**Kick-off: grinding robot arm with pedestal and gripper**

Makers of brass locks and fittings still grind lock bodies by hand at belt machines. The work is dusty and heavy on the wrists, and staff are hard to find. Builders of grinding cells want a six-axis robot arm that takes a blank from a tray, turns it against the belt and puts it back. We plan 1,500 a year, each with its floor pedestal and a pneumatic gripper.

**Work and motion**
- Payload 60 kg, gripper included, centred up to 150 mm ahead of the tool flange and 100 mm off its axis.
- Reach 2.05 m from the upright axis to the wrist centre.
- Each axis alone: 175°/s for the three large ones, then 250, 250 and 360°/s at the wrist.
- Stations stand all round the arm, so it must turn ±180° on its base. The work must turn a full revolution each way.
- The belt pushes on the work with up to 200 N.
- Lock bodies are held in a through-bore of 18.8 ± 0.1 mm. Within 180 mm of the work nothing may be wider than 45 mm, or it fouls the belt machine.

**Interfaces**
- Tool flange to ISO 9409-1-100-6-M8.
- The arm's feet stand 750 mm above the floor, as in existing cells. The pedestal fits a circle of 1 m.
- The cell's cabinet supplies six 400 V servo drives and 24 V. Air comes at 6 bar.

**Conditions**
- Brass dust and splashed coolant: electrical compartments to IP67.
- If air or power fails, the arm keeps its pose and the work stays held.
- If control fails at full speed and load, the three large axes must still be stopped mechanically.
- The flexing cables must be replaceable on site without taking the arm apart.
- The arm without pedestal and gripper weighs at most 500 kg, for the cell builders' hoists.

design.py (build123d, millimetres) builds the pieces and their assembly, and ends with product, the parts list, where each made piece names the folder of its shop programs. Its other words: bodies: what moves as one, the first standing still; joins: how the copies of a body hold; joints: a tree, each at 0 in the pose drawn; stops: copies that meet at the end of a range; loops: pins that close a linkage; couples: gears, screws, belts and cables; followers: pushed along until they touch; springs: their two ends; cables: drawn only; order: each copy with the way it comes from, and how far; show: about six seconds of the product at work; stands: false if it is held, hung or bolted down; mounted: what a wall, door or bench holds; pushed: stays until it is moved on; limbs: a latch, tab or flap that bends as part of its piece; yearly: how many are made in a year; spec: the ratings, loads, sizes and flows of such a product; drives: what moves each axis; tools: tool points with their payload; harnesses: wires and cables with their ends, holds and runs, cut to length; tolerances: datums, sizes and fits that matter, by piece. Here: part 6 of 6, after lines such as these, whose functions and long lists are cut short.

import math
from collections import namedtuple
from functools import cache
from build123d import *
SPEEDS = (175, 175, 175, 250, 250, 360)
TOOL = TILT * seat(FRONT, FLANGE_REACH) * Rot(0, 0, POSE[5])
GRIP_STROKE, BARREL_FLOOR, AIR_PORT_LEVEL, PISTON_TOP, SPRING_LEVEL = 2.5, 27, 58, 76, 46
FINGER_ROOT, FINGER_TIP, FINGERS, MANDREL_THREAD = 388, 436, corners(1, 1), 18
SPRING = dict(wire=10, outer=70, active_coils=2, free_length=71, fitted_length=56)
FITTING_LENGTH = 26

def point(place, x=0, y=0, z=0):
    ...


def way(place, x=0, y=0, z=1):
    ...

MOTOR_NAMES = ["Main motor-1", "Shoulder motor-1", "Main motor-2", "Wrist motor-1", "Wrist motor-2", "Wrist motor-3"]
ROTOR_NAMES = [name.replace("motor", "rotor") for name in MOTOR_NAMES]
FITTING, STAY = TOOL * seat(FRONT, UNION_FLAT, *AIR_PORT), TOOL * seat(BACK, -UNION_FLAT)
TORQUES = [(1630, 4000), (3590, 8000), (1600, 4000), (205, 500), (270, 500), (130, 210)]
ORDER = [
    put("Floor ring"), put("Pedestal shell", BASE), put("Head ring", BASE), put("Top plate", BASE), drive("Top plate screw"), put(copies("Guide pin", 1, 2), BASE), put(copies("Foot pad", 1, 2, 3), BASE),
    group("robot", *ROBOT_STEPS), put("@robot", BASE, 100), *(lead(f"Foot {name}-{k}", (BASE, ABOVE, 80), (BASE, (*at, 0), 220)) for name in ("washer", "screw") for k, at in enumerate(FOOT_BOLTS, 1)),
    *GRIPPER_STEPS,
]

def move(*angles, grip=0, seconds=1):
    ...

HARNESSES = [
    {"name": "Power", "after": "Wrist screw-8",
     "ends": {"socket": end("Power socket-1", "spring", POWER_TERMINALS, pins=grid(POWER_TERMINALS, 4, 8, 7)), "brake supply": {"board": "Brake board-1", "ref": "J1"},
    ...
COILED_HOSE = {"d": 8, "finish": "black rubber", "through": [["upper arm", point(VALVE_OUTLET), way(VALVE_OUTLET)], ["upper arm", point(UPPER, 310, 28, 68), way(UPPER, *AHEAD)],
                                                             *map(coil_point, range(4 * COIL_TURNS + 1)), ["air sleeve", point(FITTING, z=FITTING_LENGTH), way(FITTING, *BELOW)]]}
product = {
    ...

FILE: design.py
    "followers": [{"joint": "stop flap", "between": ["Stop flap-1", "Stop pin-1"], "pushed": True},
                  *({"joint": f"finger {k + 1}", "between": [f"finger {k + 1}", "Draw cone-1"], "toward": -1} for k in range(len(FINGERS)))],
    "limbs": [{"name": f"finger {k + 1}", "of": "Mandrel-1", "box": [[6 * u - 6, 6 * v - 6, FINGER_ROOT], [6 * u + 6, 6 * v + 6, FINGER_TIP + 1]],
               "at": point(TOOL, 5 * u, 5 * v, FINGER_ROOT), "axis": way(TOOL, -v, u, 0), "range": [0, 0.55]} for k, (u, v) in enumerate(FINGERS)],
    "stops": [{"joint": "grip", "at": 0, "between": ["Piston-1", "Cylinder cap-1"]}, {"joint": "grip", "at": GRIP_STROKE, "between": ["Piston-1", "Gripper barrel-1"]}],
    "springs": [{"copy": "Return spring-1", "from": ["piston", point(TOOL, z=SPRING_LEVEL)], "to": ["flange", point(TOOL, z=SPRING_LEVEL + SPRING["fitted_length"])]}],
    "drives": [{"joint": f"axis {k + 1}", "by": [MOTOR_NAMES[k], ROTOR_NAMES[k]], "rated": rated, "peak": peak, "speed": SPEEDS[k], "brake": True, **({"with": f"axis {k}"} if k > 3 else {})}
               for k, (rated, peak) in enumerate(TORQUES)],
    "tools": [{"on": "Tool flange-1", "at": point(TOOL), "payload_kg": 60}],
    "harnesses": HARNESSES,
    "cables": [COILED_HOSE],
    "order": ORDER,
    "show": [move(-35, 52, -12, 0, 35, 0, seconds=1.3), move(-35, 52, -12, 0, 35, 0, grip=GRIP_STROKE, seconds=0.3), move(-35, 30, -20, 0, 20, 0, grip=GRIP_STROKE, seconds=0.6),
             move(-100, 45, -10, 50, 60, 90, grip=GRIP_STROKE, seconds=1.3), move(-88, 50, -12, -40, 50, -320, grip=GRIP_STROKE, seconds=1.6), move(0, 0, 0, 0, 0, 0, seconds=1.4)],
    "stands": False,
    "mounted": ["Floor ring-1"],
    "spec": {"grams": 435000 + 240000 + 10000,  # about 435 kg for the robot, and estimates for pedestal and gripper
             "mates": [["Tool flange-1", "PCD 100"]],
             "ip": 67,  # the base's box and the arm housing are closed by gaskets and screwed-on cable glands
             "flows": [{"of": "air", "bar": 6, "in": point(FITTING, z=FITTING_LENGTH - 2), "out": point(TOOL, 51, 0, AIR_PORT_LEVEL), "bore": 5}]},
}
